Hello,

We are a plant-protection research group running spot-spraying trials in partner greenhouses. We need a battery-powered tracked sprayer robot. It drives along the rows, looks at the weeds and seedlings in the strip ahead through a stereo camera, and then doses only the ones it has flagged. We want 50 a year, at no more than €9,000 each for parts and labour.

The robot must carry 19 kg of spray liquid and work for 2 hours per charge from our 24 V lithium chargers. It may be up to 600 mm wide and 600 mm high, and must turn round in a 1 m headland. Two people lift it into a van, so it may weigh 45 kg empty. It should reach 0.4 m/s, climb and turn on 10 degree ramps with a full tank, and clear drip hoses and clods 30 mm high.

The treated strip must be at least 450 mm wide, but one dose may wet no more than 300 mm of it. Each spray position needs 0.5 l/min at steady pressure. We vary spray height between trials, so please allow 40 mm of adjustment by hand.

The camera is chosen: 26 x 88 x 29 mm, held from below by two M3 screws 45 mm apart. Its lenses must sit at least 380 mm above the ground.

Students will work beside it. The emergency stop must work without software and hold the robot on the ramp. With the power off, one person must be able to push it out of a row. Everything gets wet with spray and condensation. A blown fuse must be reachable with the tank in place.

Our own metal fabrication workshop will build it. It can pay for one simple mould, and has two fitters with hand tools.

Regards,
Trials coordinator

## Design

**What the greenhouse asks of the drive**

I start with weight. My budget is 35 kg dry, but adding up the pieces gives about 39.5 kg, so I size the drive for 58.5 kg with a full tank, or 574 N.

Turning on the spot is the hard case. With tracks 570 mm long on the ground and 430 mm apart, a sideways friction of 0.8 needs 0.8 x 574 x 570 / (4 x 430) = 152 N per side. Rolling resistance of 0.08 adds 23 N. The sprocket's pitch radius is 17 x 20 / 2π = 54.1 mm, so the turn takes 9.5 N m per side. A 10 degree slope raises that to about 12 N m.

I choose a 24 V, 120 W gearmotor with a 36:1 reduction for each side. It gives 11 N m continuously and 17 N m at the driver's 10 A limit. After the chain I count on 10.5 and 16.5 N m. A level turn lies just inside the continuous figure, but on an assumed friction, so the motors' heating has to be tested there too; a turn on the ramp is a short overload. At 83 rpm the track runs at 0.34 m x 83 / 60 = 0.47 m/s.

**Where the motors go**

The simplest layout puts each motor on its sprocket's axis, 61 mm above the floor. The gearbox is 80 mm across, which leaves 21 mm under it, and the brief asks for 30. So the motors lie back to back inside the hull, 192 mm up. A 1:1 chain outside each side panel takes the torque down. Peak torque on the 17-tooth sprocket's 21.8 mm radius pulls 0.78 kN. An 05B chain breaks at 4.4 kN, 5.6 times as much, but its wear has yet to be worked out. Each motor's plate slides on two bolts to tension it.

The chain also keeps track loads off the gearbox. The 20 mm C45 drive shaft has its own two 6004 bearings, in a housing welded under the frame and bored after welding. As a shock case, such as a stone caught in the track, I take 2.3 kN at a track end, four times the full weight. That acts 75 mm outside the outer bearing. With the chain's pull added, the shaft sees (2300 x 75 + 780 x 17) / 785 = 237 MPa, below the 305 MPa at which normalised C45 of this size yields. The outer bearing then takes (2300 x 113 + 780 x 55) / 38 = 8.0 kN, more than a 6004's static rating of about 5 kN, so such a hit can dent it.

**Track units without springs**

Sprung rollers would ride better, but at 0.47 m/s on greenhouse paths I don't think they earn their parts and labour. Four fixed rollers per side and an idler sit on an 8 mm 6061 carrier, bolted to the frame by five M8 screws. The wheels are pairs of acetal halves on aluminium hubs. There are six kinds of half, so moulding them would take six moulds. At 1,200 halves a year I turn them from rod instead, and mill the sprockets' teeth.

The idler moves 15 mm back, to slip the track on, and 10 mm forward. Forward travel takes up 20 mm of a 1,480 mm track, or 1.4 %. An M8 screw moves it, and its own M12 axle clamps it at 60 N m.

The shock load acts 52.5 mm from the carrier, a moment of 121 N m, so the clamp needs high preload: about 23 to 31 kN, depending on thread friction. On the spacer's 112 mm² the upper figure is 277 MPa, too much for 6061. Axle, spacer and collar are therefore 42CrMo4. The collar spreads to 46 mm so that it bridges the slot. I estimate that its rim starts to lift at 2.45 kN in the worst slide position. That is only 0.15 kN above the shock load, too thin a margin for an estimate to show that the clamp holds.

**Liquid on top, electrics below**

A flat tank slung between the tracks would lower the weight. It would also meet the stones first, take the cross members' place, and put the battery above the liquid. I don't need the lower weight: if all the mass sat at the deck tank's mid-height, 391 mm, the robot would still stand on a side slope of atan(215 / 391) = 29 degrees. So the tank goes on the deck, and the hull holds battery, fuses and motor drivers.

The one mould we can afford goes to the tank. Welding it from sheet would add seams to make and leak-test on every robot. It is rotationally moulded HDPE with a 3 mm wall, and its inside of 344 x 244 x 248 mm holds 20.8 litres. Grooves underneath fit over two cradle bars with 4 mm of play, for the moulding's spread. Two steel straps hold it down.

The frame is welded 25 and 20 mm square tube with 1.5 mm walls. Hull, deck and control box are 5052 sheet, cut by laser and folded where needed, with no dedicated tooling. The awkward cover over the driver boards is printed in nylon and sealed with paint.

**Spraying a patch**

One wide fan would break the 300 mm limit. Two fans would just cover the strip, but each dose would wet more ground. I use three valves 170 mm apart, each with a 40 degree nozzle pointing 60 degrees down. With the nozzles 251 mm up, each fan is 2 x 251 / sin 60° x tan 20° = 211 mm wide.

The boom slides from 10 mm below to 40 mm above that setting, in bushed clamps, each pinched by an M4 screw with a hexagon key. The fans then range from 203 to 245 mm, and the strip is never narrower than 340 + 203 = 543 mm.

A pump of 4 l/min with a 4 bar pressure switch feeds a silver-soldered stainless manifold. The nozzles take 1.8 l/min together, and a regulator holds 3 bar and spills the rest back into the tank.

**Stopping, wiring and water**

The stop button opens one wire that feeds both brake coils, both bridge enables and the main contactor. The brakes are spring-applied, so they fall in with no software involved. On the ramp each sprocket must hold 2.7 N m, only 0.08 N m at a brake ahead of the 36:1 gear. A latching lever through the rear panel releases each brake for pushing. Left latched, it would let the robot roll down a ramp after a stop, so I buy each brake with a switch on its lever. The two switches lie in series in the stop button's wire and keep it open until both brakes are back on, so the robot can't drive off with a lever latched.

The battery is 24 V, 20 Ah: 480 Wh against a mean draw that I put at 200 W. The driver boards sit under a gasketed cover with cable glands, because the hull is vented. Supply and bus leads run in saddles on the frame rails. Boom and pump plug into two sealed sockets in the rear panel, with drip loops outside. Both hoses have loops that let the boom rise.

The computer's 15 W goes through a gap pad into the control box's floor and the deck. The camera stands on a 61 mm post above the box: directly on the lid its lenses would be at 367 mm, too low.

**Assembly and access**

The welded frame comes first, then belly pan, motors, side panels, track units, shafts, chains, fenders and tracks. Driver plate and battery follow, then the rear panel, the deck with the control box on it, and the front panel. Tank, pump and boom go on last. Two screws free the front panel and bare the fuse block. Four deck screws, with plugs and hoses off, let the deck lift away with everything on it.

**Check against the brief**

- Liquid, 19 kg: met. Moulded 1 % small, the tank still holds 20.8 x 0.97 = 20.2 litres; one 20 mm lower would then hold only about 18.5. Each tank needs a mark at the level of 19 litres measured in, to keep the load as reckoned; the model doesn't have it yet. About a quarter of a litre stays below the pick-up, and there is no drain plug.
- Two hours: 2.4 h by calculation; to be tested. A 24 V charging socket is fitted; the chargers must suit lithium iron phosphate.
- Width and height: met, 530 mm over the fenders and 544 mm to the cap.
- Headland: met, 0.89 m turning circle with the idlers fully forward.
- Empty mass: about 39.5 kg against 45; to be weighed.
- Speed: met by calculation, 0.47 m/s.
- Full-tank ramp turn: 12 N m against 16.5 peak, but above the continuous 10.5; heating to be tested.
- Clearance: met, 35 mm under the rollers' collars and the chain.
- Strip and patch: met by calculation, at least 543 mm and at most 245 mm.
- Flow: 0.6 l/min per nozzle at 3 bar against 0.5, met by rating. How steady the pressure stays as valves open and close, and what the pump delivers against it, are to be tested.
- Spray height: met, 50 mm of travel.
- Camera: met, lenses at 434 mm on the given screws. It looks level, so its view of the strip is to be tested; if that starts too far ahead, the camera shelf must tilt.
- Stop without software: met by the circuit. Holding on the ramp and pushing by hand are to be tested.
- Students beside it: missed, until the chains are guarded.
- Wet service: to be tested.
- Fuse access: met for the blade fuses. The main fuse lies further in, behind the contactor; reaching it is to be tested, and if a hand can't, the two must change places.
- One mould: met. Final assembly takes hand tools, but pressed-in nuts and the tank's spin-welded neck and fittings need machines beforehand.
- €9,000: not costed; parts and labour have to be added up before release. Turned wheels, folded sheet, fixed rollers and the single mould serve it.

Three weak spots stay open: the track has no spring to absorb a stone, a hard hit can dent the drive shaft's outer bearing, and the idler clamp has little in hand. Before release the shaft needs an outer bearing with a static rating above 8.0 kN, or a longer housing that spreads its bearings, and the clamp needs a wider collar or more preload.

The fourth is the gravest: the chain and its sprockets run unguarded, and can draw in a student's fingers. Each chain needs a fixed guard round both sprockets; how it fits into the 6 mm between chain and track and the 3.7 mm between chain and fender, and still clears a 30 mm clod, has to be worked out.

The model that follows still lacks these guards. I hold back its release until they are in, because they protect people.

design.py (build123d, millimetres) builds the pieces and their assembly, and ends with product, the parts list, where each made piece names the folder of its shop programs. Its other words: bodies: what moves as one, the first standing still; joins: how the copies of a body hold; joints: a tree, each at 0 in the pose drawn; stops: copies that meet at the end of a range; couples: gears, screws, belts and cables; rolls: how it runs on the floor; cables: drawn only; order: each copy with the way it comes from, and how far; show: about six seconds of the product at work; along: threaded on before the wire is fixed; carries: the load of its use; yearly: how many are made in a year; spec: the ratings, loads, sizes and flows of such a product; drives: what moves each axis; tools: tool points with their payload. Part 1 of 4:

FILE: design.py
"""Tracked spot-spraying robot. +x is forward, -y its right side; the origin lies on the floor at mid-track."""
import math
from functools import cache

from build123d import *


SIDES = (-1, 1)  # right, left; a y below is that of the left side

# Track: endless corded rubber, with two rows of bars and a central row of drive lugs
WHEEL_D, WHEELBASE, TRACK_Y = 100, 570, 215
TRACK_W = 95  # its inner edge keeps 5 from the carrier and 6 from the chain
BELT_T, TRACK_PITCH, TEETH = 7, 20, 17
CORD_R = TEETH * TRACK_PITCH / (2 * math.pi)  # the sprocket's pitch circle: the cords keep their length, 4.1 outside the rim
TRACK_PITCHES = TEETH + 2 * WHEELBASE // TRACK_PITCH
TREAD_H, TREAD_L, TREAD_GAP = 4, 10, 8
LUG_H, LUG_W, LUG_ROOT, LUG_TIP = 7, 15, 9, 5
END_X, END_Z = WHEELBASE / 2, WHEEL_D / 2 + BELT_T + TREAD_H

# Wheels: two halves on the flange of a hub
ROLLER_D, ROLLER_PITCH, ROLLERS = 75, 116, 4
ROLLER_XS = [(k - (ROLLERS - 1) / 2) * ROLLER_PITCH for k in range(ROLLERS)]
ROLLER_Z = END_Z - (WHEEL_D - ROLLER_D) / 2
HALF_W, HALF_GAP, HALF_BORE = 26, 16, 40.1
WHEEL_Y = TRACK_Y - HALF_GAP / 2 - HALF_W  # inner face
HUB_D, HUB_L, SKIRT_D = 40, 69.5, ROLLER_D - 2 * LUG_H - 1
FLANGE_D, SCREW_PCD, SCREW_TURN, WHEEL_SCREWS = 57, 49, 30, 3
WHEEL_SCREW_L, HALF_THREAD = 55, 15  # M4
WINDOWS, IDLER_WINDOW, IDLER_PCD, SPROCKET_WINDOW, SPROCKET_PCD = 6, 13, 58, 11, 55
GULLET_R, GULLET_DEPTH, GULLET_FLARE = 5, 6, 25
POCKET_DEPTH, POCKET_FLARE = 8.5, 18  # the lugs' pockets, between the rows of teeth
BEARING_ID, BEARING_RING, BEARING_OD, BEARING_W = 12, 17.1, 28, 8  # 6001-2RS, deep in the hub
NEAR_RING, NEAR_OD, NEAR_W = 18.4, 32, 10  # 6201-2RS, at the hub's mouth
SEAT_GRIP, BEARING_ZS, HUB_BORE = 0.02, (5, 56), 29  # the seats are N7, the idlers' bearings C3; from the hub's inner end; between the seats
CLIP_GROOVE, CLIP_SLOT, CLIP_T = 33.7, 1.3, 1.2  # DIN 472 32 x 1.2
RELIEF_D, RELIEF_DEPTH = 23, 1  # the shoulder bears on the outer ring only
ROLLER_HEAD_D, IDLER_HEAD_D, HEAD_PLAY = 15, 20, 0.6
SLEEVE_BORE, SPACER_D, NOSE_D, COLLAR_D, COLLAR_L = 12.1, 16, 16.5, 26, 16
ROLLER_AXLE_L, ROLLER_THREAD_L, ROLLER_SOCKET = 114, 21, 5  # M12
IDLER_AXLE_L, IDLER_THREAD, IDLER_THREAD_L, IDLER_SOCKET = 89, 12, 17, 8  # M12, run out on the full shank
SOCKET_DEPTH, SOCKET_PILOT = 4.5, 5.5
IDLER_COLLAR_D, IDLER_COLLAR_RIM, IDLER_NOSE_D, IDLER_NOSE_L, IDLER_SPACER_D = 46, 8, 18, 1.5, 17
IDLER_RECESS_D, IDLER_RECESS_DEPTH = 38, 0.5  # the collar stands on its rim only

# Frame: welded square tube
TUBE, TUBE_WALL, TUBE_R = 25, 1.5, 2
FRAME_Y, FRAME_X, FRAME_Z = 148.5, 295, 115  # outer faces and top
RAIL_Y, RAIL_Z, INSIDE_Y = FRAME_Y - TUBE / 2, FRAME_Z - TUBE / 2, FRAME_Y - TUBE
TANK_X, UPRIGHT_PITCH = 15, 320
UPRIGHT_XS = (TANK_X - UPRIGHT_PITCH / 2, TANK_X + UPRIGHT_PITCH / 2)
CROSS_XS = (TUBE / 2 - FRAME_X, *UPRIGHT_XS)
BEAM, BEAM_VENT, PLATE_T, RAIL_CAP_T = 20, 4, 4, 2  # uprights and top beams are of one tube
RIVET_NUT_HOLE, RIVET_NUT_HEAD, RIVET_NUT_L, RIVET_NUT_THREAD = 7, (7.9, 0.6), 11.9, 5.5  # M5 with a reduced head, on which the side panel bears
UPRIGHT_Y = FRAME_Y - RIVET_NUT_HEAD[1] - BEAM / 2
BOSS_D, BOSS_HEAD, BOSS_HOLE, BOSS_THREAD, BOSS_BORE, BOSS_MOUTH = 15.8, 22, 16, 16, 9, 10
BOSS_XS = (-210, *ROLLER_XS[1:3], 228, 268)  # the front pair takes the idler's moment
PAN_BOLT_Y, PAN_BOLT_ACCESS = 100, 10

# Carrier and tensioner
CARRIER_Y, CARRIER_T = 154.5, 8  # inner face; the nose bears 2.3 kN on the idler
CARRIER_FRONT, CARRIER_LOW, CARRIER_NOSE = 328, 36, 92
CARRIER_REAR, CARRIER_TOP, CARRIER_STEP, CARRIER_WINDOW = -223, 114, (279, 290), (70, 42, 68)
TENSION = (-15, 10)  # back to slip the track on; forward to take up 1.4 % of its length
BLOCK_X, BLOCK_H, BLOCK_T = (-15, 17.5), 34, 15
PILOT_D, PILOT_L, PILOT_BORE, PILOT_THREAD, JACK_THREAD = 18, 19, 18.1, 15, 20
JACK_Y, JACK_L, JACK_NUT = 8, 50, 4  # the screw's axis from the carrier; its lock nut lies behind the abutment
ABUTMENT_X, ABUTMENT_L, ABUTMENT_H, ABUTMENT_T = BLOCK_X[1] + TENSION[1] + JACK_NUT + 0.5, 11, 28, 16
JACK_SEAT, JACK_HOLE, JACK_HEAD_BORE, JACK_RELIEF, ABUTMENT_SCREWS = 3, 8.4, 13.5, 8.5, (4.5, 10)

# Drive: gearmotor, 05B chain outside the hull, shaft in a bearing housing on the frame
CHAIN_PITCH, CHAIN_TEETH, CHAIN_LINKS, CHAIN_ANGLE, CHAIN_Y = 8, 17, 54, 62.5, 157
CHAIN_ROLLER, CHAIN_PIN, CHAIN_PLATE, CHAIN_WIDTHS = 5, 2.3, 7.1, (3, 4.8, 6.4, 8.6)  # ISO 606 05B-1
CHAIN_R = CHAIN_PITCH / 2 / math.sin(math.pi / CHAIN_TEETH)
CHAIN_C = (CHAIN_LINKS - CHAIN_TEETH) / 2 * CHAIN_PITCH
MOTOR_X = CHAIN_C * math.cos(math.radians(CHAIN_ANGLE)) - END_X
MOTOR_Z = CHAIN_C * math.sin(math.radians(CHAIN_ANGLE)) + END_Z
PINION_OD, PINION_T, PINION_HUB, PINION_L, PINION_SCREW = 46.7, 2.8, 31, 14.5, 9
SHAFT_D, KEY, KEY_SEAT, KEY_TOP = 20, 6, 6.5, 12.8  # DIN 6885 A 6 x 6
PINION_KEY_Y, PINION_KEY_L = CHAIN_Y + 6.5, 14
CROSS_PIN, CROSS_PIN_L = 8, 55  # ISO 8752, through hub and shaft
MOTOR_Y, MOTOR_BOLTS, MOTOR_BOSS = 135.5, 48, 30  # mounting face
MOUNT_XS, MOUNT_Z, MOUNT_EDGE, MOTOR_TRAVEL = (-248, -209), 131, 10, (-2, 6)  # the motor slides forward on two bolts to tension the chain
MOTOR_STEPS = ((80, 42), (70, 104), (62, 130))  # gearbox, motor, brake and encoder: diameter, end
MOTOR_PLATE = ((33, 33), (-33, 33), (-33, -33), (-42, -50), (-42, -71), (20, -71), (33, -33))  # from the motor's axis
PUSHER_X, PUSHER_Z, PUSHER, PUSHER_L = -267, 126, (6, 14, 18), 20  # a tapped lug on the rail and its M5 screw, which push the motor forward
LEVER_Y, LEVER_PIVOT, LEVER_L, LEVER_D, LEVER_SWING = 20, 24, 59, 6, 10  # the brake's hand release, which reaches through the rear panel
SHAFT_RING, SHAFT_OD, SHAFT_W = 27, 42, 12  # 6004-2RS
SHIM_D, SHIM_L, SHIM_BORE = 26, WHEEL_Y - CHAIN_Y - PINION_L, SHAFT_D + 0.1  # one each side of the chain sprocket
HOUSING_GROOVE, HOUSING_SLOT, HOUSING_CLIP_T = 44.5, 1.85, 1.75  # DIN 472 42 x 1.75
HOUSING_D, HOUSING_L, HOUSING_Y = 50, 50, CHAIN_Y - PINION_T / 2 - SHIM_L  # y: its outer face
HANGER_YS, HANGER_TOP = (100, 140), FRAME_Z - TUBE - END_Z
HANGER = ((-29, -4), (32, -4), (40, HANGER_TOP), (-10, HANGER_TOP), (-29, 16))
END_WASHER, END_THREAD = (8.4, 24, 2), 20  # ISO 7093 and an M8 screw draw bearings, shims and sprocket against the hub
SHAFT_L = WHEEL_Y + HUB_L - HOUSING_Y + HOUSING_L - 0.5

# Hull
PANEL_T, SHEET_T, DECK_T, DECK_Z = 1.5, 2, 3, 262
DECK_X, DECK_W, DECK_SCREW_Y = (-282, 295), 295, UPRIGHT_Y
HULL_LOW, HULL_TOP, HULL_X_LOW, HULL_X_TOP = 141, DECK_Z - DECK_T, 293.5, 276.5
HULL_SLOPE = math.hypot(HULL_X_LOW - HULL_X_TOP, HULL_TOP - HULL_LOW)
HULL_LEAN = math.degrees(math.atan2(HULL_X_LOW - HULL_X_TOP, HULL_TOP - HULL_LOW))
PANEL_SCREW_ZS, SEAM = (150, 249), 1
VENTS, VENT_X, VENT_Z, VENT_PITCH, VENT_L, VENT_W, VENT_ANGLE = 4, 107, 216, 25, 31, 5, 66
END_FLANGE, END_SCREW_X, REAR_SCREW_Y, FRONT_SCREW_Y, CORNER_SCREW = 22, 265, 76, 102, (279, 156)
SHAFT_HOLE, KEY_HOLE, ISOLATOR_AT, CHARGE_AT, LEVER_SLOT, NUT_SLOT = 24, 13, (212, 212), (15, 220), (24, 13), 8.5
PAN_Y, PAN_X, PAN_RISE, PAN_FLANGE = 122.5, 250, 23, 15
FENDER_L, FENDER_W, FENDER_Y, FENDER_Z, FENDER_LIP = 590, 100, 215, 172, 28
FENDER_FLANGE = (540, 17)  # stiffens the inner edge
BRACKET_X, BRACKET_W, BRACKET_T, BRACKET_Z, BRACKET_REACH = 184, 25, 4, 135, 238
BRACKET_LOW, BRACKET_R, BRACKET_SCREW_ZS, PILLAR_YS, PILLAR_L = 85, 8, (92, 105), (178, 222), 30
BUMPER_D, BUMPER_WALL, BUMPER_X, BUMPER_CAP = 18, 2, 313, 2
STUB, STUB_X, SADDLE_D = 20, 279, BUMPER_D + 0.2
STUB_BOLT_X, STUB_THREAD, STUB_ACCESS = 286, 12.5, 11

# Battery and electrics inside the hull
FLOOR_Z = FRAME_Z + SHEET_T
BATTERY, BATTERY_PLAY, FOAM_T, FOAM_FITTED = (240, 190, 86), 1, 4, 2.75
BATTERY_Z = FLOOR_Z + SHEET_T + FOAM_FITTED
BATTERY_POSTS = ((106, -45), (106, 45))  # plus, minus
TRAY_Y, TRAY_STOP, RESTRAINT_X, RESTRAINT_W, RESTRAINT_SCREW_Y = 118, 22, 78, 22, 110
DRIVER_PLATE_X, DRIVER_SCREW = (-246, -125), (-241, 41)
BOARD_L, BOARD_W, BOARD_T, BOARD_INSET, STANDOFF_L = 80, 72, 1.6, 4.5, 8
NODE_X, NODE_Y = -190, 74
NODE_Z = FLOOR_Z + STANDOFF_L
HEAT_PAD, HEAT_PAD_X = (20, 36, 7), 12  # under each H-bridge
DRIVER_PLUGS = {"supply": (33, 21), "motor": (33, 2), "feedback": (33, -17), "bus": (8, -31)}
SPRAY_PLUGS = {"supply": (33, 21), "bus": (33, 2), "right": (20, -31), "left": (20, 31), "boom": (-12, 31), "pump": (-12, -31)}
CONTROLLER_PLUGS = {"supply": (-20, 30), "coil": (-5, 30), "bus": (9, 30), "computer": (23, 30), "stop": (-35, 5), "start": (-35, -15)}
COVER_X, COVER_Y, COVER_WALL, COVER_R = (-235, -136), 116, 2.5, 5  # the sealed cover of the three boards
COVER_LOW, COVER_HIGH, COVER_STEP = 150, 162, -174  # low under the motors, high over the plugs
COVER_EAR, COVER_EAR_YS, COVER_GASKET = (5.5, 10, 5), (-78, 0, 78), 1  # an ear's reach, width and thickness; the gasket's squeeze
FUSE_AT, CONTACTOR_AT, FUSE_BLOCK_AT, CONVERTER_AT = (146, -48), (212, -55), (210, 50), (152, 48)
FUSE_EARS, CONTACTOR_EARS, FUSE_BLOCK_EARS, CONVERTER_EARS, EAR_T = 66, 56, 84, 66, 4
POWER_SCREWS = [(x, y + s * ears / 2) for (x, y), ears in ((FUSE_AT, FUSE_EARS), (CONTACTOR_AT, CONTACTOR_EARS), (FUSE_BLOCK_AT, FUSE_BLOCK_EARS), (CONVERTER_AT, CONVERTER_EARS)) for s in SIDES]
LOOM_HOLE, LOOM_FLANGE, LOOM_NOSE, LOOM_THREAD_L = 20.2, (24, 2), (16, 8), 6.5  # sealed multipole sockets, M20 x 1
LOOM_PLUG, LOOM_TAIL = (20, 22), (14, 16, 22)  # their angled plugs: diameter and height; the tail's diameter, height and reach
SADDLE, SADDLE_XS, SADDLE_Z, SADDLE_LANES = (18, 17), (-50, 70), 124, (RAIL_Y - 4, RAIL_Y + 4)  # cable saddles on the rails
BOX_SOCKET, REAR_SOCKET_YS, REAR_SOCKET_Z = (228, -12), (70, 100), 160  # for the control box; for boom and pump

# Control box, camera and stop button
BOX_X, BOX_L, BOX_W, BOX_H = 247, 94, 234, 85
LID_T, LID_LAP, LID_Z = 3, 2, 352
LID_SCREWS = (80, 220)
BOX_POST_D, BOX_POST_THREAD, GASKET_T, GASKET_W = 8, 10, 3, 6  # the posts hold the foam's squeeze to a third
BOX_POST_L = LID_Z - LID_T - DECK_Z - PANEL_T
GLAND_XS, GLAND_Z, GLAND_D, GLAND_L = (219, 267), 312, 14, 16
STOP_AT, STOP_HEAD, STOP_COLLAR, STOP_RISE, STOP_TRAVEL = (263, -79), (40, 11), 32, 20, 4
FOOT_X, FOOT, FOOT_SCREWS, PEDESTAL_T, PEDESTAL_L = 250, 52, 42, 3, 61
PEDESTAL_WALL, PEDESTAL_HOLE, LEAD_D, LEAD_HOLE, LEAD_X = 2, 13, 4, 9, 246
SHELF_X, CAMERA_SHELF = 260, (45, 126)
CAMERA_X, CAMERA, LENS_D, LENS_PITCH, CAMERA_SCREWS = 266, (26, 88, 29), 19, 56, 45
CAMERA_Z = LID_Z + PEDESTAL_L + 2 * PEDESTAL_T
CONTROLLER_AT, COMPUTER_AT, COMPUTER, COMPUTER_SCREWS = (BOX_X, -58), (BOX_X + 4, 50), (79, 100), (58, 86)
COMPUTER_STANDOFF, SPREADER, SPREADER_GAP, SPREADER_PAD = 16, (45, 70), 1, 1.25  # its module faces down, on a gap pad on the box's floor
ANTENNA_AT, START_AT, START_D = (226, 322), (266, 325), 16  # x and z on the left wall

# Tank
TANK, TANK_WALL, TANK_TOP = (350, 250, 254), 3, 518  # takes 19 litres even if moulded 1 % small
TANK_R = 6  # rounded edges
TANK_Z, TANK_REAR = TANK_TOP - TANK[2], TANK_X - TANK[0] / 2
NECK_D, NECK_H, NECK_PITCH, CAP_D, CAP_H, CAP_T = 58, 24.5, 2, 65, 11, 1.5
NECK_HOLE, NECK_BORE, NECK_THREAD_L = 54, 49, 12  # the neck is spin-welded into the tank
CRADLE_X, CRADLE, CRADLE_SCREWS, CRADLE_PLAY = 100, (24, 200, 5), 160, 4  # the play takes the moulding's 1 %
STRAP_PITCH, STRAP_W, STRAP_T, STRAP_BOLT_Y, STRAP_END = 246, 25, 2, 138.5, 147
CAP_VENT, STRAP_PLAY = 2.5, 1.5
STRAP_TAKE_UP = 2.5  # the feet stand clear of the deck, so that the bolts draw the straps down on a tank 1 % low or high

# Pump and suction line; pipes and stems are 10 outside
PIPE_D, PIPE_BORE, PIPE_BEND = 10, 8, 15
PIPE_IN, PIPE_SLIP, PIPE_GRIP, COLLET = 18, 10.1, 9.9, (5, 1.5)  # a push-in socket: depth, bore, and its collet, which lies so deep and is so long
G38, G14, G18, G18_CORE, G18_PITCH, G14_PITCH = 16.66, 13.16, 9.73, 8.8, 0.907, 1.337  # ISO 228 pipe threads
PIPE_Y, OUTLET_Z, OUTLET_HOLE, OUTLET_L = -98, 285, 18, 12
COCK_L, COCK_D, COCK_STEM = 45, 27, 23
STRAINER_X, STRAINER_Z, STRAINER_D, STRAINER_L, STRAINER_CORE = -236, 393, 30, 39, 12
STRAINER_PORT = 14  # collars that give its sockets their depth
ELBOW_D, ELBOW_REACH, ELBOW_STEM = 16, PIPE_IN + 7, PIPE_IN + 13
PICK_UP_X, PICK_UP_R, PICK_UP_BORE, PICK_UP_GAP = 15, 10, 7, 2.5  # draws the tank down to a quarter of a litre
REGULATOR_D, REGULATOR_L, REGULATOR_INLET = 26, 52, (14, 16)  # on the tank's second fitting; its inlet, from the seat and above the axis
PUMP_X, PUMP_Z, PUMP_PORT_Y, PUMP_SPAN = -236, 300, -46, 126  # span: between the elbows on its ports
ELBOW_X, HOSE_X = PUMP_X + PUMP_SPAN / 2, PUMP_X - PUMP_SPAN / 2
METER_L = math.hypot(PUMP_PORT_Y - PIPE_Y, STRAINER_Z - PUMP_Z)  # between its elbows
PUMP_SHELF, PUMP_SHELF_T = (78, 164), 4
PUMP_FEET, PUMP_FEET_Y, PUMP_FOOT_H, SHELF_SCREW_X = (64, 56), 25, 5, -205

# Boom
BOOM_X, BOOM, BOOM_Z, BOOM_T = -314, (46, 434), 241, 3
BOOM_TRAVEL, HOSE_NOTCH = (-10, 40), (17, 18)
VALVES = 3
VALVE_X, VALVE_PITCH, VALVE_BODY, VALVE_COIL, VALVE_PORT_Z, NOZZLE_SEAT = -319, 170, (40, 24), (30, 55), 10, 40
VALVE_YS = [(k - (VALVES - 1) / 2) * VALVE_PITCH for k in range(VALVES)]
VALVE_SCREW, VALVE_THREAD, VALVE_LEAD = (-9, 13), 11, 8
POST_X, POST_Y, POST_D = -323.5, 133, 12
POST_SLIDE_D, CLAMP_Z, CLAMP, CLAMP_BORE, CLAMP_SLIT, CLAMP_PINCH, CLAMP_SCREWS = 9.95, 115, (40, 20, 50), 12, 1.5, 10, 11
CLAMP_SCREW_Z, CLAMP_EYE, BUSHES, BUSH_BORE, BUSH_L = 19, 10.5, 3, 10, 15  # the screws lie above the clamp's middle; slit plastic bushes fill its bore down to the eye
POST_SHOULDER = BOOM_Z - BOOM_T - CLAMP_Z - CLAMP[2] / 2 + BOOM_TRAVEL[0]
POST_CLIP = POST_SHOULDER + CLAMP[2] + BOOM_TRAVEL[1] - BOOM_TRAVEL[0]
POST_L, POST_GROOVE, POST_THREAD = POST_CLIP + 3, (8, 1.1), 11  # groove for a DIN 6799 clip
MANIFOLD_X, MANIFOLD_Z, MANIFOLD_D, MANIFOLD_WALL = -311, 221, 12, 1.5
RISER_X, RISER_D, RISER_RISE = -291, 11, BOOM_Z + VALVE_PORT_Z - MANIFOLD_Z
RISER_ENDS, RISER_BORE, RISER_PLUG = (8, 6.5), 6, 3  # below and above its ports
SPIGOT_D, SPIGOT_HOLE, SPIGOT_L, NIPPLE_BORE, END_PLUG_L, END_PLUG_RECESS = 6.9, 7, 2.5, 4.5, 8, 7
INLET_Y, GAUGE_Y, RETURN_Y = 42, -76, 66  # the manifold's ports
HOSE_D, BARB_D, BARB_L, HOSE_LOW, HOSE_HIGH = 9, 6.8, 16, 128, 358  # hose of 6 mm bore
HOLDER_Y, HOLDER, HOLDER_SCREWS, HOLDER_GAP = 106, (28, 14), 19, 0.5  # two pipe clamps carry the manifold
STEM_GROOVE = (9.4, 1.5)  # the collet's teeth hold in it
NOZZLE_NUT, NOZZLE_DEFLECTION = (17, 3.5), 60  # the fan lies across the row and leaves so far below the nozzle's axis
SOCKET_D, SOCKET_L = 14, 14

# Fasteners: pitch, clearance hole, cap head diameter, key, nut across flats
PITCH = {3: 0.5, 4: 0.7, 5: 0.8, 6: 1, 8: 1.25, 10: 1.5, 12: 1.75}
CLEAR = {3: 3.4, 4: 4.5, 5: 5.5, 6: 6.6, 8: 9}
CAP_HEAD = {3: (5.5, 2.5), 4: (7, 3), 5: (8.5, 4), 6: (10, 5), 8: (13, 6)}
BUTTON_HEAD = {4: (7.6, 2.5), 5: (9.5, 3), 6: (10.5, 4), 8: (14, 5)}
LOCKNUT = {4: (7, 3.2, 5), 12: (18, 10.8, 14.4)}  # across flats, hexagon's height, height
WASHER = {6: (6.4, 12, 1.6), 12: (13, 24, 2.5)}
CLINCH = {4: (5.4, 7.9, 2), 5: (6.4, 8.7, 2), 6: (8.7, 11, 4)}  # hole, body, height
STANDOFF_D = 4.2
BREAK, SLIP = 0.5, 0.02  # chamfer of turned edges; a shaft's play in a bearing ring or hub
EDGE_BREAK = 0.3  # the cut edges of sheet that a hand meets are broken before coating; they are drawn square

ABOVE, BELOW = (Align.CENTER, Align.CENTER, Align.MIN), (Align.CENTER, Align.CENTER, Align.MAX)


def facing(at, way, across=None):
    """A place whose z points along way."""
    return Location(Plane(origin=at, x_dir=across or ((0, 1, 0) if abs(Vector(way).X) > 0.9 else (1, 0, 0)), z_dir=way))


def outline(points, plane=Plane.XZ):
    """A closed sketch through points."""
    with BuildSketch(plane) as sketch:
        with BuildLine():
            Polyline(*points, close=True)
        make_face()
    return sketch.sketch


def folded(points, t, plane, radius=None):
    """The section of a sheet that lies to the left of the line through points. The inside radius is its thickness, unless given."""
    radius = radius or t
    near = [Vector(p) for p in points]
    ways = [(b - a).normalized() for a, b in zip(near, near[1:])]
    lefts = [Vector(-w.Y, w.X) for w in ways]
    mitres = [lefts[0], *((a + b) / (1 + a.dot(b)) for a, b in zip(lefts, lefts[1:])), lefts[-1]]
    far = [p + m * t for p, m in zip(near, mitres)]
    with BuildSketch(plane) as sketch:
        with BuildLine():
            Polyline(*near, *far[::-1], close=True)
        make_face()
        for p, q, a, b in zip(near[1:], far[1:], ways, ways[1:]):
            inner, outer = (q, p) if a.cross(b).Z > 0 else (p, q)
            fillet(sketch.vertices().sort_by_distance(inner)[0], radius)
            fillet(sketch.vertices().sort_by_distance(outer)[0], radius + t)
    return sketch.sketch


def hat(inside, high, end, t):
    """The section of a strap over something inside wide and high tall, with feet that reach to end."""
    return folded([(-end, 0), (-inside / 2, 0), (-inside / 2, high), (inside / 2, high), (inside / 2, 0), (end, 0)], t, Plane.YZ)


def box_section(side, wall, plane):
    with BuildSketch(plane) as sketch:
        RectangleRounded(side, side, TUBE_R + wall / 2)
        RectangleRounded(side - 2 * wall, side - 2 * wall, TUBE_R - wall / 2, mode=Mode.SUBTRACT)
    return sketch.sketch


def holes(points, d):
    """Round holes in the sketch that is being drawn."""
    with Locations(*points):
        Circle(d / 2, mode=Mode.SUBTRACT)


def drill(places, d, deep):
    """Flat-ended holes that go down from each place."""
    with Locations(*places):
        Cylinder(d / 2, deep, align=BELOW, mode=Mode.SUBTRACT)


def twist_drill(places, d, deep):
    """Blind holes that end in the drill's point."""
    drill(places, d, deep)
    with Locations(*places), Locations((0, 0, -deep)):
        Cone(0, d / 2, 0.3 * d, align=BELOW, mode=Mode.SUBTRACT)


def tap(places, m, deep):
    """Blind tapped holes: the thread, and the drilled hole with its point beyond it."""
    drill(places, m, deep)
    twist_drill(places, tap_drill(m), drilled_depth(m, deep))


def countersink(places, m, deep):
    """For ISO 10642 heads."""
    with Locations(*places):
        CounterSinkHole(CLEAR[m] / 2, 1.12 * m, deep, counter_sink_angle=90)


def tap_drill(m):
    return round(m - PITCH[m] + 0.01, 1)


def drilled_depth(m, deep):
    return deep + 2 * PITCH[m]


def grid(pitches, x=0, y=0):
    return [(x + a * pitches[0] / 2, y + b * pitches[1] / 2) for b in SIDES for a in SIDES]


def ring_of(pcd, count, turn=0):
    return [(pcd / 2 * math.cos(a), pcd / 2 * math.sin(a)) for k in range(count) for a in [math.radians(turn + 360 * k / count)]]


WHEEL_SCREW_AT = ring_of(SCREW_PCD, WHEEL_SCREWS, SCREW_TURN)
BOARD_SCREWS = (BOARD_L - 2 * BOARD_INSET, BOARD_W - 2 * BOARD_INSET)


# Frame

@cache
def make_side_rail():
    with BuildPart() as rail:
        extrude(box_section(TUBE, TUBE_WALL, Plane.YZ.offset(-FRAME_X)), amount=2 * FRAME_X - RAIL_CAP_T)
        drill([facing((x, TUBE / 2, 0), (0, 1, 0)) for x in BOSS_XS], BOSS_HOLE, TUBE)
        drill([(STUB_BOLT_X, 0, TUBE / 2)], CLEAR[6], TUBE)
        drill([(STUB_BOLT_X, 0, 0)], STUB_ACCESS, TUBE)
    return rail.part


@cache
def make_cross_member():
    """The pan's bolts go in through the lower wall, and clamp only the upper one."""
    with BuildPart() as member:
        extrude(box_section(TUBE, TUBE_WALL, Plane.XZ), amount=INSIDE_Y, both=True)
        drill([(0, s * PAN_BOLT_Y, TUBE / 2) for s in SIDES], CLEAR[5], TUBE)
        drill([(0, s * PAN_BOLT_Y, 0) for s in SIDES], PAN_BOLT_ACCESS, TUBE)
    return member.part


UPRIGHT_L, BEAM_L = HULL_TOP - PLATE_T - FRAME_Z, 2 * UPRIGHT_Y - BEAM


@cache
def make_upright():
    with BuildPart() as upright:
        extrude(box_section(BEAM, TUBE_WALL, Plane.XY), amount=UPRIGHT_L)
        drill([facing((0, BEAM / 2, z - FRAME_Z), (0, 1, 0)) for z in PANEL_SCREW_ZS], RIVET_NUT_HOLE, TUBE_WALL)
    return upright.part


@cache
def make_upright_cap():
    with BuildPart() as cap:
        with BuildSketch():
            RectangleRounded(BEAM, BEAM, TUBE_R + TUBE_WALL / 2)
            holes([(0, 0)], 4)  # M4
        extrude(amount=PLATE_T)
    return cap.part


@cache
def make_top_beam():
    with BuildPart() as beam:
        extrude(box_section(BEAM, TUBE_WALL, Plane.XZ), amount=BEAM_L / 2, both=True)
        drill([facing((0, 0, -BEAM / 2), (0, 0, -1))], BEAM_VENT, TUBE_WALL)
    return beam.part


@cache
def make_rail_cap():
    with BuildPart() as cap:
        with BuildSketch():
            RectangleRounded(TUBE, TUBE, TUBE_R + TUBE_WALL / 2)
        extrude(amount=RAIL_CAP_T)
    return cap.part


@cache
def make_boom_lug():
    """Closes the rail's rear end, flush with its outer face; its origin lies on the rail's axis, x across the robot, y up."""
    with BuildPart() as lug:
        with BuildSketch() as flat:
            with Locations((RAIL_Y - POST_Y, -TUBE / 2)):
                Rectangle(2 * (FRAME_Y - POST_Y), CLAMP_Z + CLAMP[2] / 2 - FRAME_Z + TUBE, align=(Align.CENTER, Align.MIN))
            fillet(flat.vertices(), TUBE_R)
            holes([(RAIL_Y - POST_Y + s * CLAMP_SCREWS / 2, CLAMP_Z + CLAMP_SCREW_Z - RAIL_Z) for s in SIDES], CLEAR[4])
        extrude(amount=PLATE_T / 2, both=True)
    return lug.part


@cache
def make_carrier_boss():
    """Welded through the rail, with its head against it; the carrier is bolted to the head, at z = 0."""
    length = CARRIER_Y - INSIDE_Y
    with BuildPart() as boss:
        Cylinder(BOSS_D / 2, length, align=BELOW)
        Cylinder(BOSS_HEAD / 2, CARRIER_Y - FRAME_Y, align=BELOW)
        rims = boss.edges().filter_by(GeomType.CIRCLE).group_by(Axis.Z)
        chamfer(rims[0] + rims[-1], BREAK)
        CounterSinkHole(4, BOSS_MOUTH / 2, length, counter_sink_angle=90)  # M8, with a countersunk mouth
        drill([(0, 0, -BOSS_THREAD)], BOSS_BORE, length)
    return boss.part


MOUNT_AT = [(x, MOUNT_Z) for x in MOUNT_XS]


def motor_slots(points, d):
    """Slots in the sketch that is being drawn, for what travels with the motor."""
    with Locations(*points), Locations((sum(MOTOR_TRAVEL) / 2, 0)):
        SlotCenterToCenter(MOTOR_TRAVEL[1] - MOTOR_TRAVEL[0], d, mode=Mode.SUBTRACT)


@cache
def make_motor_lug():
    """Stands on the rail, with its origin under the motor's axis."""
    rear, front = MOUNT_XS[0] + MOTOR_TRAVEL[0] - MOUNT_EDGE, MOUNT_XS[1] + MOTOR_TRAVEL[1] + MOUNT_EDGE
    with BuildPart() as lug:
        with BuildSketch() as flat:
            with Locations((rear - MOTOR_X, 0)):
                Rectangle(front - rear, 2 * (MOUNT_Z - FRAME_Z), align=Align.MIN)
            fillet(flat.vertices().group_by(Axis.Y)[-1], 3)
            motor_slots([(x - MOTOR_X, z - FRAME_Z) for x, z in MOUNT_AT], CLEAR[6])
        extrude(amount=PLATE_T)
    return lug.part


@cache
def make_motor_plate():
    """Its origin is the motor's axis; its foot is clamped to the lug."""
    with BuildPart() as plate:
        with BuildSketch() as flat:
            Polygon(*MOTOR_PLATE, align=None)
            fillet(flat.vertices(), 4)
            holes([(0, 0)], MOTOR_BOSS + 0.3)
            holes(grid((MOTOR_BOLTS, MOTOR_BOLTS)), CLEAR[6])
            holes([(x - MOTOR_X, z - MOTOR_Z) for x, z in MOUNT_AT], CLINCH[6][0])
        extrude(amount=PLATE_T)
    return plate.part


@cache
def make_pusher_lug():
    """Stands across the rail; its origin is the screw's axis, y up."""
    with BuildPart() as lug:
        with BuildSketch() as flat:
            with Locations((0, FRAME_Z - PUSHER_Z)):
                Rectangle(*PUSHER[1:], align=(Align.CENTER, Align.MIN))
            fillet(flat.vertices().group_by(Axis.Y)[-1], 3)
            holes([(0, 0)], 5)  # M5
        extrude(amount=PUSHER[0])
    return lug.part


@cache
def make_bearing_hanger():
    """A saddle over the bearing housing; its origin is the shaft's axis."""
    with BuildPart() as hanger:
        with BuildSketch() as flat:
            Polygon(*HANGER, align=None)
            holes([(0, 0)], HOUSING_D + 0.2)
            Rectangle(HOUSING_D + 0.2, HOUSING_D, align=(Align.CENTER, Align.MAX), mode=Mode.SUBTRACT)
            fillet(flat.vertices().sort_by_distance(HANGER[-1])[0], 4)
        extrude(amount=PLATE_T)
    return hanger.part


def housing_section(seat):
    """Half section of the bearing housing, with a bore of that diameter."""
    r, s, c, mouth = HOUSING_D / 2, seat / 2, BREAK, SHAFT_OD / 2 + BREAK
    end = [(s, mouth - s), (mouth, 0), (r - c, 0), (r, c)]
    return outline([*end, *[(x, HOUSING_L - z) for x, z in end[::-1]]])


HOUSING_GROOVE_ZS = (SHAFT_W + HOUSING_CLIP_T, HOUSING_L - SHAFT_W - HOUSING_CLIP_T + HOUSING_SLOT)  # their upper flanks


@cache
def make_bearing_housing():
    """Welded under the frame, close beside the track, and then bored straight through. Each bearing goes in from its own end, to a circlip."""
    with BuildPart() as housing:
        revolve(housing_section(SHAFT_OD - SEAT_GRIP), Axis.Z)
        drill([(0, 0, z) for z in HOUSING_GROOVE_ZS], HOUSING_GROOVE, HOUSING_SLOT)
    return housing.part


BUMPER_L = 2 * (RAIL_Y + STUB / 2)


@cache
def make_bumper_bar():
    with BuildPart() as bar:
        with BuildSketch(Plane.XZ):
            Circle(BUMPER_D / 2)
            holes([(0, 0)], BUMPER_D - 2 * BUMPER_WALL)
        extrude(amount=BUMPER_L / 2 - BUMPER_CAP, both=True)
    return bar.part


STUB_NOSE = 4  # the saddle ends this far behind the bar's axis


@cache
def make_bumper_stub():
    """Its origin is the bar's axis."""
    with BuildPart() as stub:
        with BuildSketch(Plane.XZ):
            with Locations((-STUB_NOSE, 0)):
                Rectangle(BUMPER_X - STUB_X - STUB_NOSE, STUB, align=(Align.MAX, Align.CENTER))
            holes([(0, 0)], SADDLE_D)
        extrude(amount=STUB / 2, both=True)
        tap([facing((STUB_BOLT_X - BUMPER_X, 0, -STUB / 2), (0, 0, -1))], 6, STUB_THREAD)
    return stub.part


# Track units

ABUTMENT_SCREW_AT = [(END_X + ABUTMENT_X + ABUTMENT_SCREWS[0], END_Z + s * ABUTMENT_SCREWS[1]) for s in SIDES]
CARRIER_SCREW_AT = {8: [(x, RAIL_Z) for x in BOSS_XS], 5: [(s * BRACKET_X, z) for s in SIDES for z in BRACKET_SCREW_ZS]}


@cache
def make_right_carrier():
    """Its upper screws are countersunk, so that the track's upper run can sag past them."""
    with BuildPart() as carrier:
        with BuildSketch() as flat:
            Polygon((CARRIER_REAR, CARRIER_TOP), (CARRIER_REAR, 85), (ROLLER_XS[0] - 18, CARRIER_LOW), (CARRIER_FRONT, CARRIER_LOW), (CARRIER_FRONT, CARRIER_NOSE),
                    (CARRIER_STEP[1], CARRIER_NOSE), (CARRIER_STEP[0], CARRIER_TOP), align=None)
            fillet(flat.vertices(), 3)
            with Locations((0, CARRIER_WINDOW[2])), GridLocations(ROLLER_PITCH, 0, ROLLERS - 1, 1):
                RectangleRounded(*CARRIER_WINDOW[:2], 14, mode=Mode.SUBTRACT)
            with Locations((END_X + sum(TENSION) / 2, END_Z)):
                SlotCenterToCenter(TENSION[1] - TENSION[0], PILOT_D + 0.4, mode=Mode.SUBTRACT)
            holes([(x, ROLLER_Z) for x in ROLLER_XS], SLEEVE_BORE)
            holes(ABUTMENT_SCREW_AT, CLEAR[4])
        extrude(amount=CARRIER_T)
        for m, points in CARRIER_SCREW_AT.items():
            countersink([(*p, CARRIER_T) for p in points], m, CARRIER_T)
    return carrier.part


@cache
def make_left_carrier():
    with BuildPart() as carrier:
        mirror(make_right_carrier(), about=Plane.XY.offset(CARRIER_T / 2))
    return carrier.part


def hub_outside():
    """Half section of a hub's outside, from its inner end to its outer end."""
    r, f, c = HUB_D / 2, FLANGE_D / 2, BREAK
    return [(r - c, 0), (r, c), (r, HALF_W), (f, HALF_W), (f, HALF_W + HALF_GAP), (r, HALF_W + HALF_GAP), (r, HUB_L - c), (r - c, HUB_L)]


def wheel_hub(head_d):
    """Both bearings go in from the inner end, each into a short seat of its own: the smaller one first, the larger behind a circlip."""
    near, far, b, eye = (NEAR_OD - SEAT_GRIP) / 2, (BEARING_OD - SEAT_GRIP) / 2, HUB_BORE / 2, (head_d + HEAD_PLAY) / 2
    shoulder, floor = BEARING_ZS[0] + NEAR_W, BEARING_ZS[1] + BEARING_W
    with BuildPart() as hub:
        revolve(outline([*hub_outside(), (eye, HUB_L), (eye, floor + RELIEF_DEPTH), (RELIEF_D / 2, floor + RELIEF_DEPTH), (RELIEF_D / 2, floor), (far, floor),
                         (far, BEARING_ZS[1]), (b, BEARING_ZS[1] - 1), (b, shoulder), (near, shoulder), (near, BREAK), (near + BREAK, 0)]), Axis.Z)
        drill([(0, 0, BEARING_ZS[0])], CLIP_GROOVE, CLIP_SLOT)
        drill([(*p, HALF_W + HALF_GAP) for p in WHEEL_SCREW_AT], CLEAR[4], HALF_GAP)
    return hub.part


@cache
def make_roller_hub():
    return wheel_hub(ROLLER_HEAD_D)


@cache
def make_idler_hub():
    return wheel_hub(IDLER_HEAD_D)


CROSS_PIN_AT = facing((FLANGE_D / 2, 0, HALF_W + HALF_GAP / 2), (1, 0, 0))  # the outer half's skirt shuts the pin in


@cache
def make_drive_hub():
    b = SHAFT_D / 2
    with BuildPart() as hub:
        revolve(outline([*hub_outside(), (b, HUB_L), (b, BREAK), (b + BREAK, 0)]), Axis.Z)
        drill([(*p, HALF_W + HALF_GAP) for p in WHEEL_SCREW_AT], CLEAR[4], HALF_GAP)
        drill([CROSS_PIN_AT], CROSS_PIN, FLANGE_D)
    return hub.part


def gullet(depth, flare):
    """Points of the gap between two teeth on +x: mouth, end of the flank, and floor."""
    a, middle = math.radians(flare), WHEEL_D / 2 - depth + GULLET_R
    flank = (middle - GULLET_R * math.sin(a), GULLET_R * math.cos(a))
    mouth = (WHEEL_D / 2 + 1, flank[1] + (WHEEL_D / 2 + 1 - flank[0]) * math.tan(a))
    return mouth, flank, (middle - GULLET_R, 0)


def gullets(depth, flare, turn, z):
    mouth, flank, floor = gullet(depth, flare)
    with BuildSketch() as one:
        with BuildLine():
            ThreePointArc(flank, floor, (flank[0], -flank[1]))
            Polyline((flank[0], -flank[1]), (mouth[0], -mouth[1]), mouth, flank)
        make_face()
    with BuildSketch(Plane.XY.offset(z)) as all_round:
        with PolarLocations(0, TEETH, start_angle=turn):
            add(one.sketch)
    return all_round.sketch


def half_section(d, skirt=0):
    """z = 0 is the face toward the hull. A skirt reaches back over the hub's flange."""
    b, r, c, seat = HALF_BORE / 2, d / 2, BREAK, FLANGE_D / 2 + 0.1
    back = [(seat, 0), (seat, c - HALF_GAP), (seat + c, -HALF_GAP), (skirt / 2, -HALF_GAP), (skirt / 2, 0)] if skirt else []
    rim = [(r - c, 0), (r, c)] if skirt < d else []
    return outline([(b, c), (b + c, 0), *back, *rim, (r, HALF_W - c), (r - c, HALF_W), (b + c, HALF_W), (b, HALF_W - c)])


def wheel_half(d, outer, window=0, pcd=0, toothed=False, skirt=0):
    """The screws pass through the inner half and hold in the outer one."""
    with BuildPart() as half:
        revolve(half_section(d, skirt), Axis.Z)
        if toothed and outer:  # the pockets in its skirt drive the track's lugs
            extrude(gullets(POCKET_DEPTH, POCKET_FLARE, 180 / TEETH, -HALF_GAP), amount=HALF_GAP, dir=(0, 0, 1), mode=Mode.SUBTRACT)
        if toothed:
            extrude(gullets(GULLET_DEPTH, GULLET_FLARE, 0, 0), amount=HALF_W, dir=(0, 0, 1), mode=Mode.SUBTRACT)
        if window:
            drill([(*p, HALF_W) for p in ring_of(pcd, WINDOWS)], window, HALF_W + HALF_GAP)
        screws = [facing((*p, 0), (0, 0, -1)) for p in WHEEL_SCREW_AT]
        if outer:
            tap(screws, 4, HALF_THREAD)
        else:
            drill(screws, CLEAR[4], HALF_W)
    return half.part


@cache
def make_roller_inner_half():
    return wheel_half(ROLLER_D, False)


@cache
def make_roller_outer_half():
    return wheel_half(ROLLER_D, True, skirt=SKIRT_D)


@cache
def make_idler_inner_half():
    return wheel_half(WHEEL_D, False, IDLER_WINDOW, IDLER_PCD)


@cache
def make_idler_outer_half():
    return wheel_half(WHEEL_D, True, IDLER_WINDOW, IDLER_PCD)


@cache
def make_sprocket_inner_half():
    return wheel_half(WHEEL_D, False, SPROCKET_WINDOW, SPROCKET_PCD, toothed=True)


@cache
def make_sprocket_outer_half():
    return wheel_half(WHEEL_D, True, SPROCKET_WINDOW, SPROCKET_PCD, toothed=True, skirt=WHEEL_D)


AXLE_HEAD = HUB_L - BEARING_ZS[1] - BEARING_W


def hex_socket(across, plane):
    with BuildSketch(plane) as sketch:
        RegularPolygon(across / 2, 6, major_radius=False)
    return sketch.sketch


@cache
def make_roller_axle():
    """z = 0 is the head's face. A key in its tip holds it while the nut is tightened, to 25 N m only, since spacer and collar are of aluminium."""
    h, r, c = ROLLER_HEAD_D / 2, (BEARING_ID - SLIP) / 2, BREAK
    with BuildPart() as axle:
        revolve(outline([(0, 0), (h - c, 0), (h, -c), (h, -AXLE_HEAD), (r, -AXLE_HEAD), (r, 1.2 - ROLLER_AXLE_L), (r - 1.2, -ROLLER_AXLE_L), (0, -ROLLER_AXLE_L)]), Axis.Z)
        extrude(hex_socket(ROLLER_SOCKET, Plane.XY.offset(-ROLLER_AXLE_L)), amount=SOCKET_DEPTH, mode=Mode.SUBTRACT)
        drill([facing((0, 0, -ROLLER_AXLE_L), (0, 0, -1))], ROLLER_SOCKET, SOCKET_PILOT)
    return axle.part

@cache
def make_idler_axle():
    """z = 0 is the head's face. It screws into the tension block with 60 N m, and so clamps bearings, collar and slide."""
    h, r, c = IDLER_HEAD_D / 2, (BEARING_ID - SLIP) / 2, BREAK
    with BuildPart() as axle:
        revolve(outline([(0, 0), (h - c, 0), (h, -c), (h, 1 - AXLE_HEAD), (NOSE_D / 2, 1 - AXLE_HEAD), (NOSE_D / 2, -AXLE_HEAD), (r, -AXLE_HEAD),
                         (r, 1.2 - IDLER_AXLE_L), (r - 1.2, -IDLER_AXLE_L), (0, -IDLER_AXLE_L)]), Axis.Z)
        extrude(hex_socket(IDLER_SOCKET, Plane.XY), amount=-SOCKET_DEPTH, mode=Mode.SUBTRACT)
        drill([(0, 0, 0)], IDLER_SOCKET, SOCKET_PILOT)
    return axle.part


SPACER_L = BEARING_ZS[1] - BEARING_ZS[0] - NEAR_W


@cache
def make_bearing_spacer():
    with BuildPart() as spacer:
        Cylinder(SPACER_D / 2, SPACER_L, align=ABOVE)
        drill([(0, 0, SPACER_L)], SLEEVE_BORE, SPACER_L)
    return spacer.part


@cache
def make_idler_spacer():
    """Of steel, since the force that clamps the slide passes through it."""
    return sleeve(SLEEVE_BORE, IDLER_SPACER_D, SPACER_L)


COLLAR_REACH, PILOT_SEAT = WHEEL_Y + BEARING_ZS[0] - CARRIER_Y - CARRIER_T, PILOT_L - CARRIER_T + BREAK


@cache
def make_roller_collar():
    """Stands on the carrier at z = 0; its nose bears on the inner ring."""
    r, n, b, c = COLLAR_D / 2, NOSE_D / 2, SLEEVE_BORE / 2, BREAK
    with BuildPart() as collar:
        revolve(outline([(r - c, 0), (r, c), (r, COLLAR_L - c), (r - c, COLLAR_L), (n, COLLAR_L), (n, COLLAR_REACH), (b, COLLAR_REACH), (b, c), (b + c, 0)]), Axis.Z)
    return collar.part


@cache
def make_idler_collar():
    """A cone that leads the idler's moment from the inner ring to a wide rim, which bridges the carrier's slot at z = 0."""
    r, n, b, p, e, c = IDLER_COLLAR_D / 2, IDLER_NOSE_D / 2, SLEEVE_BORE / 2, PILOT_BORE / 2, IDLER_RECESS_D / 2, BREAK
    with BuildPart() as collar:
        revolve(outline([(e, 0), (r - c, 0), (r, c), (r, IDLER_COLLAR_RIM), (n, COLLAR_REACH - IDLER_NOSE_L), (n, COLLAR_REACH), (b, COLLAR_REACH),
                         (b, PILOT_SEAT), (p, PILOT_SEAT), (p, IDLER_RECESS_DEPTH + c), (p + c, IDLER_RECESS_DEPTH), (e, IDLER_RECESS_DEPTH)]), Axis.Z)
    return collar.part


@cache
def make_tension_block():
    """z = 0 slides on the carrier's inner face; the pilot runs in its slot and takes the idler's axle."""
    length = BLOCK_X[1] - BLOCK_X[0]
    with BuildPart() as block:
        with Locations((BLOCK_X[0], 0, 0)):
            Box(length, BLOCK_H, BLOCK_T, align=(Align.MIN, Align.CENTER, Align.MAX))
        Cylinder(PILOT_D / 2, PILOT_L, align=ABOVE)
        chamfer(block.edges().group_by(Axis.Z)[-1], BREAK)
        tap([(0, 0, PILOT_L)], IDLER_THREAD, PILOT_THREAD)
        drill([facing((BLOCK_X[1], 0, -JACK_Y), (1, 0, 0))], 8, length)  # M8
        drill([facing((BLOCK_X[0], 0, -JACK_Y), (-1, 0, 0))], JACK_RELIEF, length - JACK_THREAD)
    return block.part


ABUTMENT_THREAD = 10


@cache
def make_abutment():
    """z = 0 is screwed to the carrier's inner face; the jack screw's head lies sunk in its front."""
    with BuildPart() as abutment:
        Box(ABUTMENT_L, ABUTMENT_H, ABUTMENT_T, align=(Align.MIN, Align.CENTER, Align.MAX))
        front = [facing((ABUTMENT_L, 0, -JACK_Y), (1, 0, 0))]
        drill(front, JACK_HOLE, ABUTMENT_L)
        drill(front, JACK_HEAD_BORE, ABUTMENT_L - JACK_SEAT)
        tap([(ABUTMENT_SCREWS[0], s * ABUTMENT_SCREWS[1], 0) for s in SIDES], 4, ABUTMENT_THREAD)
    return abutment.part


SHAFT_KEY = (PINION_KEY_Y - WHEEL_Y - HUB_L, PINION_KEY_L)  # middle from the outer end, length
SHAFT_PIN_AT = facing((SHAFT_D / 2, 0, TRACK_Y - WHEEL_Y - HUB_L), (1, 0, 0))


def keyways(keys):
    """Slots on the +x side of a shaft along z."""
    with BuildSketch(Plane.YZ.offset(KEY_SEAT)) as sketch:
        for z, length in keys:
            with Locations((0, z)):
                SlotOverall(length, KEY, rotation=90)
    return sketch.sketch


@cache
def make_drive_shaft():
    with BuildPart() as shaft:
        Cylinder((SHAFT_D - SLIP) / 2, SHAFT_L, align=BELOW)
        chamfer(shaft.edges().filter_by(GeomType.CIRCLE), BREAK)
        extrude(keyways([SHAFT_KEY]), amount=KEY, mode=Mode.SUBTRACT)
        drill([SHAFT_PIN_AT], CROSS_PIN, SHAFT_D)
        tap([facing((0, 0, -SHAFT_L), (0, 0, -1))], 8, END_THREAD)
    return shaft.part


@cache
def make_shaft_shim():
    return sleeve(SHIM_BORE, SHIM_D, SHIM_L)


@cache
def make_shaft_spacer():
    return sleeve(SHIM_BORE, SHIM_D, HOUSING_L - 2 * SHAFT_W)


# Hull

def side_panel(fittings=()):
    chin = HULL_X_LOW - (HULL_LOW - FRAME_Z)
    top_x = HULL_X_TOP + SEAM * math.tan(math.radians(HULL_LEAN))
    with BuildPart() as panel:
        with BuildSketch() as flat:
            Polygon((-chin, FRAME_Z), (chin, FRAME_Z), (HULL_X_LOW, HULL_LOW), (top_x, HULL_TOP - SEAM), (-top_x, HULL_TOP - SEAM), (-HULL_X_LOW, HULL_LOW), align=None)
            fillet(flat.vertices(), 1)
            with Locations((VENT_X, VENT_Z)), GridLocations(VENT_PITCH, 0, VENTS, 1):
                SlotOverall(VENT_L, VENT_W, rotation=VENT_ANGLE, mode=Mode.SUBTRACT)
            holes([(x, z) for x in UPRIGHT_XS for z in PANEL_SCREW_ZS], CLEAR[5])
            holes([(s * CORNER_SCREW[0], CORNER_SCREW[1]) for s in SIDES], CLEAR[4])
            motor_slots([(MOTOR_X, MOTOR_Z)], SHAFT_HOLE)
            motor_slots(MOUNT_AT, KEY_HOLE)  # under the fender, for the key that sets the chain
            for at, d in fittings:
                holes([at], d)
        extrude(amount=PANEL_T)
    return panel.part


@cache
def make_right_panel():
    return side_panel()


@cache
def make_left_panel():
    return side_panel([(ISOLATOR_AT, 22.3), (CHARGE_AT, 20.2)])


def on_slope(z):
    """The place on the front panel's face at that height: z out of the face, x across the robot, y up the slope."""
    lean = math.radians(HULL_LEAN)
    return facing((HULL_X_LOW - (z - HULL_LOW) * math.tan(lean), 0, z), (math.cos(lean), 0, math.sin(lean)), (0, 1, 0))


def end_panel(nut_y, rear=False):
    """Drawn as it stands at the front: a leaning face with a flange at each edge. Two open slots in the upper one slide onto nuts under the deck."""
    wide, middle = FRAME_Y - 2 * PANEL_T, Plane(on_slope((HULL_LOW + HULL_TOP) / 2))
    across = Plane(middle.origin, x_dir=middle.x_dir, z_dir=-middle.y_dir)
    with BuildPart() as panel:
        extrude(folded([(HULL_X_LOW - END_FLANGE, HULL_LOW), (HULL_X_LOW, HULL_LOW), (HULL_X_TOP, HULL_TOP), (HULL_X_TOP - END_FLANGE, HULL_TOP)], PANEL_T, Plane.XZ), amount=wide - PANEL_T, both=True)
        extrude(folded([(FRAME_Y, -END_FLANGE), (FRAME_Y, 0), (-FRAME_Y, 0), (-FRAME_Y, -END_FLANGE)], PANEL_T, across), amount=HULL_SLOPE / 2 - 3.5 * PANEL_T, both=True)
        with BuildSketch(Plane.XY.offset(HULL_TOP)), Locations(*[(END_SCREW_X - END_FLANGE / 2, s * nut_y) for s in SIDES]):
            SlotCenterToCenter(END_FLANGE, NUT_SLOT)
        extrude(amount=-PANEL_T, mode=Mode.SUBTRACT)
        drill([facing((CORNER_SCREW[0], s * FRAME_Y, CORNER_SCREW[1]), (0, s, 0)) for s in SIDES], CLINCH[4][0], PANEL_T)
        if rear:
            drill([on_slope(REAR_SOCKET_Z) * Pos(-y, 0) for y in REAR_SOCKET_YS], LOOM_HOLE, PANEL_T)
            with BuildSketch(Plane(on_slope(MOTOR_Z))), GridLocations(2 * LEVER_Y + LEVER_SLOT[0] - LEVER_SLOT[1], 0, 2, 1):
                SlotOverall(*LEVER_SLOT)
            extrude(amount=-PANEL_T, mode=Mode.SUBTRACT)
    return panel.part


@cache
def make_front_panel():
    """With its two corner screws out it draws forward, and bares the fuses and the control box's plug."""
    return end_panel(FRONT_SCREW_Y)


@cache
def make_rear_panel():
    return end_panel(REAR_SCREW_Y, rear=True)


STRAP_XS = [TANK_X + s * STRAP_PITCH / 2 for s in SIDES]
STRAP_BOLT_AT = [(x, s * STRAP_BOLT_Y) for x in STRAP_XS for s in SIDES]
CRADLE_SCREW_AT = grid((2 * CRADLE_X, CRADLE_SCREWS), TANK_X)
DECK_SCREW_AT = [(x, s * DECK_SCREW_Y) for s in SIDES for x in UPRIGHT_XS]
BOX_POST_AT = grid(LID_SCREWS, BOX_X)
BOX_SCREW_AT = [(END_SCREW_X, s * FRONT_SCREW_Y) for s in SIDES]  # beside the boards
SHELF_SCREW_AT = [(x, s * REAR_SCREW_Y) for x in (-END_SCREW_X, SHELF_SCREW_X) for s in SIDES]
DECK_NUT_AT = SHELF_SCREW_AT + BOX_SCREW_AT + CRADLE_SCREW_AT


@cache
def make_top_plate():
    """Has no opening to the sky. With four screws out and its plugs and hoses off, it lifts away with tank, pump and control box."""
    with BuildPart() as deck:
        with BuildSketch():
            with Locations((sum(DECK_X) / 2, 0)):
                RectangleRounded(DECK_X[1] - DECK_X[0], DECK_W, 1)
            holes(DECK_NUT_AT, CLINCH[4][0])
            holes(STRAP_BOLT_AT, CLINCH[6][0])
            holes(grid(PUMP_FEET, PUMP_X, PUMP_FEET_Y), CLEAR[4])  # room for the tips of the pump's screws
            holes([BOX_SOCKET], LOOM_FLANGE[0] + 2)
        extrude(amount=DECK_T)
        countersink([(*p, DECK_T) for p in DECK_SCREW_AT], 4, DECK_T)
        countersink([facing((*p, 0), (0, 0, -1)) for p in BOX_POST_AT], 4, DECK_T)
    return deck.part


PAN_BOLT_AT = [(x, s * PAN_BOLT_Y) for x in UPRIGHT_XS for s in SIDES]
RESTRAINT_SCREW_AT = grid((2 * RESTRAINT_X, 2 * RESTRAINT_SCREW_Y))
DRIVER_SCREW_AT = [(DRIVER_SCREW[0], s * DRIVER_SCREW[1]) for s in SIDES]


@cache
def make_belly_pan():
    """Lies on the cross members; its ends slope up to the end panels."""
    with BuildPart() as pan:
        extrude(folded([(-PAN_X - PAN_RISE, PAN_RISE), (-PAN_X, 0), (PAN_X, 0), (PAN_X + PAN_RISE, PAN_RISE)], SHEET_T, Plane.XZ), amount=PAN_Y - 2 * SHEET_T, both=True)
        extrude(folded([(-PAN_Y, PAN_FLANGE), (-PAN_Y, 0), (PAN_Y, 0), (PAN_Y, PAN_FLANGE)], SHEET_T, Plane.YZ), amount=PAN_X - 4 * SHEET_T, both=True)
        drill([(*p, SHEET_T) for p in PAN_BOLT_AT[:2]], CLEAR[5], SHEET_T)
        drill([(*p, SHEET_T) for p in DRIVER_SCREW_AT], CLEAR[4], SHEET_T)
        drill([(*p, SHEET_T) for p in RESTRAINT_SCREW_AT + PAN_BOLT_AT[2:]], CLINCH[5][0], SHEET_T)
        drill([(*p, SHEET_T) for p in POWER_SCREWS], CLINCH[4][0], SHEET_T)
    return pan.part


@cache
def make_fender():
    """Its flange, at -y, faces the hull."""
    inner = -FENDER_W / 2
    with BuildPart() as fender:
        extrude(folded([(FENDER_L / 2, -FENDER_LIP), (FENDER_L / 2, 0), (-FENDER_L / 2, 0), (-FENDER_L / 2, -FENDER_LIP)], SHEET_T, Plane.XZ), amount=FENDER_W / 2, both=True)
        fillet(fender.edges().filter_by(Axis.X).group_by(Axis.Z)[0], 2)
        with Locations((0, inner, 0)):
            Box(FENDER_FLANGE[0] + 2 * SHEET_T, 6 * SHEET_T, SHEET_T, align=BELOW, mode=Mode.SUBTRACT)  # bend reliefs
        extrude(folded([(0, 0), (inner, 0), (inner, -FENDER_FLANGE[1])], SHEET_T, Plane.YZ), amount=FENDER_FLANGE[0] / 2, both=True)
    return fender.part


@cache
def make_fender_bracket():
    """The leg lies on the carrier's inner face, at y = 0; the arm reaches over the track, from z = 0 up."""
    with BuildPart() as bracket:
        extrude(folded([(0, BRACKET_LOW - BRACKET_Z), (0, 0), (BRACKET_REACH - CARRIER_Y, 0)], BRACKET_T, Plane.YZ, BRACKET_R), amount=BRACKET_W / 2, both=True)
        drill([facing((0, 0, z - BRACKET_Z), (0, 1, 0)) for z in BRACKET_SCREW_ZS], 5, BRACKET_T)  # M5
        drill([(0, y - CARRIER_Y, BRACKET_T) for y in PILLAR_YS], CLEAR[5], BRACKET_T)
    return bracket.part


# Battery bay and boards

@cache
def make_battery_tray():
    end = BATTERY[0] / 2 + BATTERY_PLAY + SHEET_T
    with BuildPart() as tray:
        extrude(folded([(-end, TRAY_STOP), (-end, 0), (end, 0), (end, TRAY_STOP)], SHEET_T, Plane.XZ), amount=BATTERY[1] / 2, both=True)
        with BuildSketch():
            RectangleRounded(2 * RESTRAINT_X + 2 * RESTRAINT_W, 2 * TRAY_Y, 5)
        extrude(amount=SHEET_T)
        drill([(*p, SHEET_T) for p in RESTRAINT_SCREW_AT], CLEAR[5], SHEET_T)
        with BuildSketch():
            RectangleRounded(BATTERY[0] - 70, BATTERY[1] - 70, 15)
        extrude(amount=SHEET_T, mode=Mode.SUBTRACT)
    return tray.part


def pad(length, width, t, window=None):
    with BuildPart() as sheet:
        with BuildSketch():
            RectangleRounded(length, width, 2)
            if window:
                RectangleRounded(*window, 2, mode=Mode.SUBTRACT)
        extrude(amount=t)
    return sheet.part


@cache
def make_battery_cushion():
    return pad(BATTERY[0] - 6, BATTERY[1] - 6, FOAM_T, (BATTERY[0] - 60, BATTERY[1] - 60))
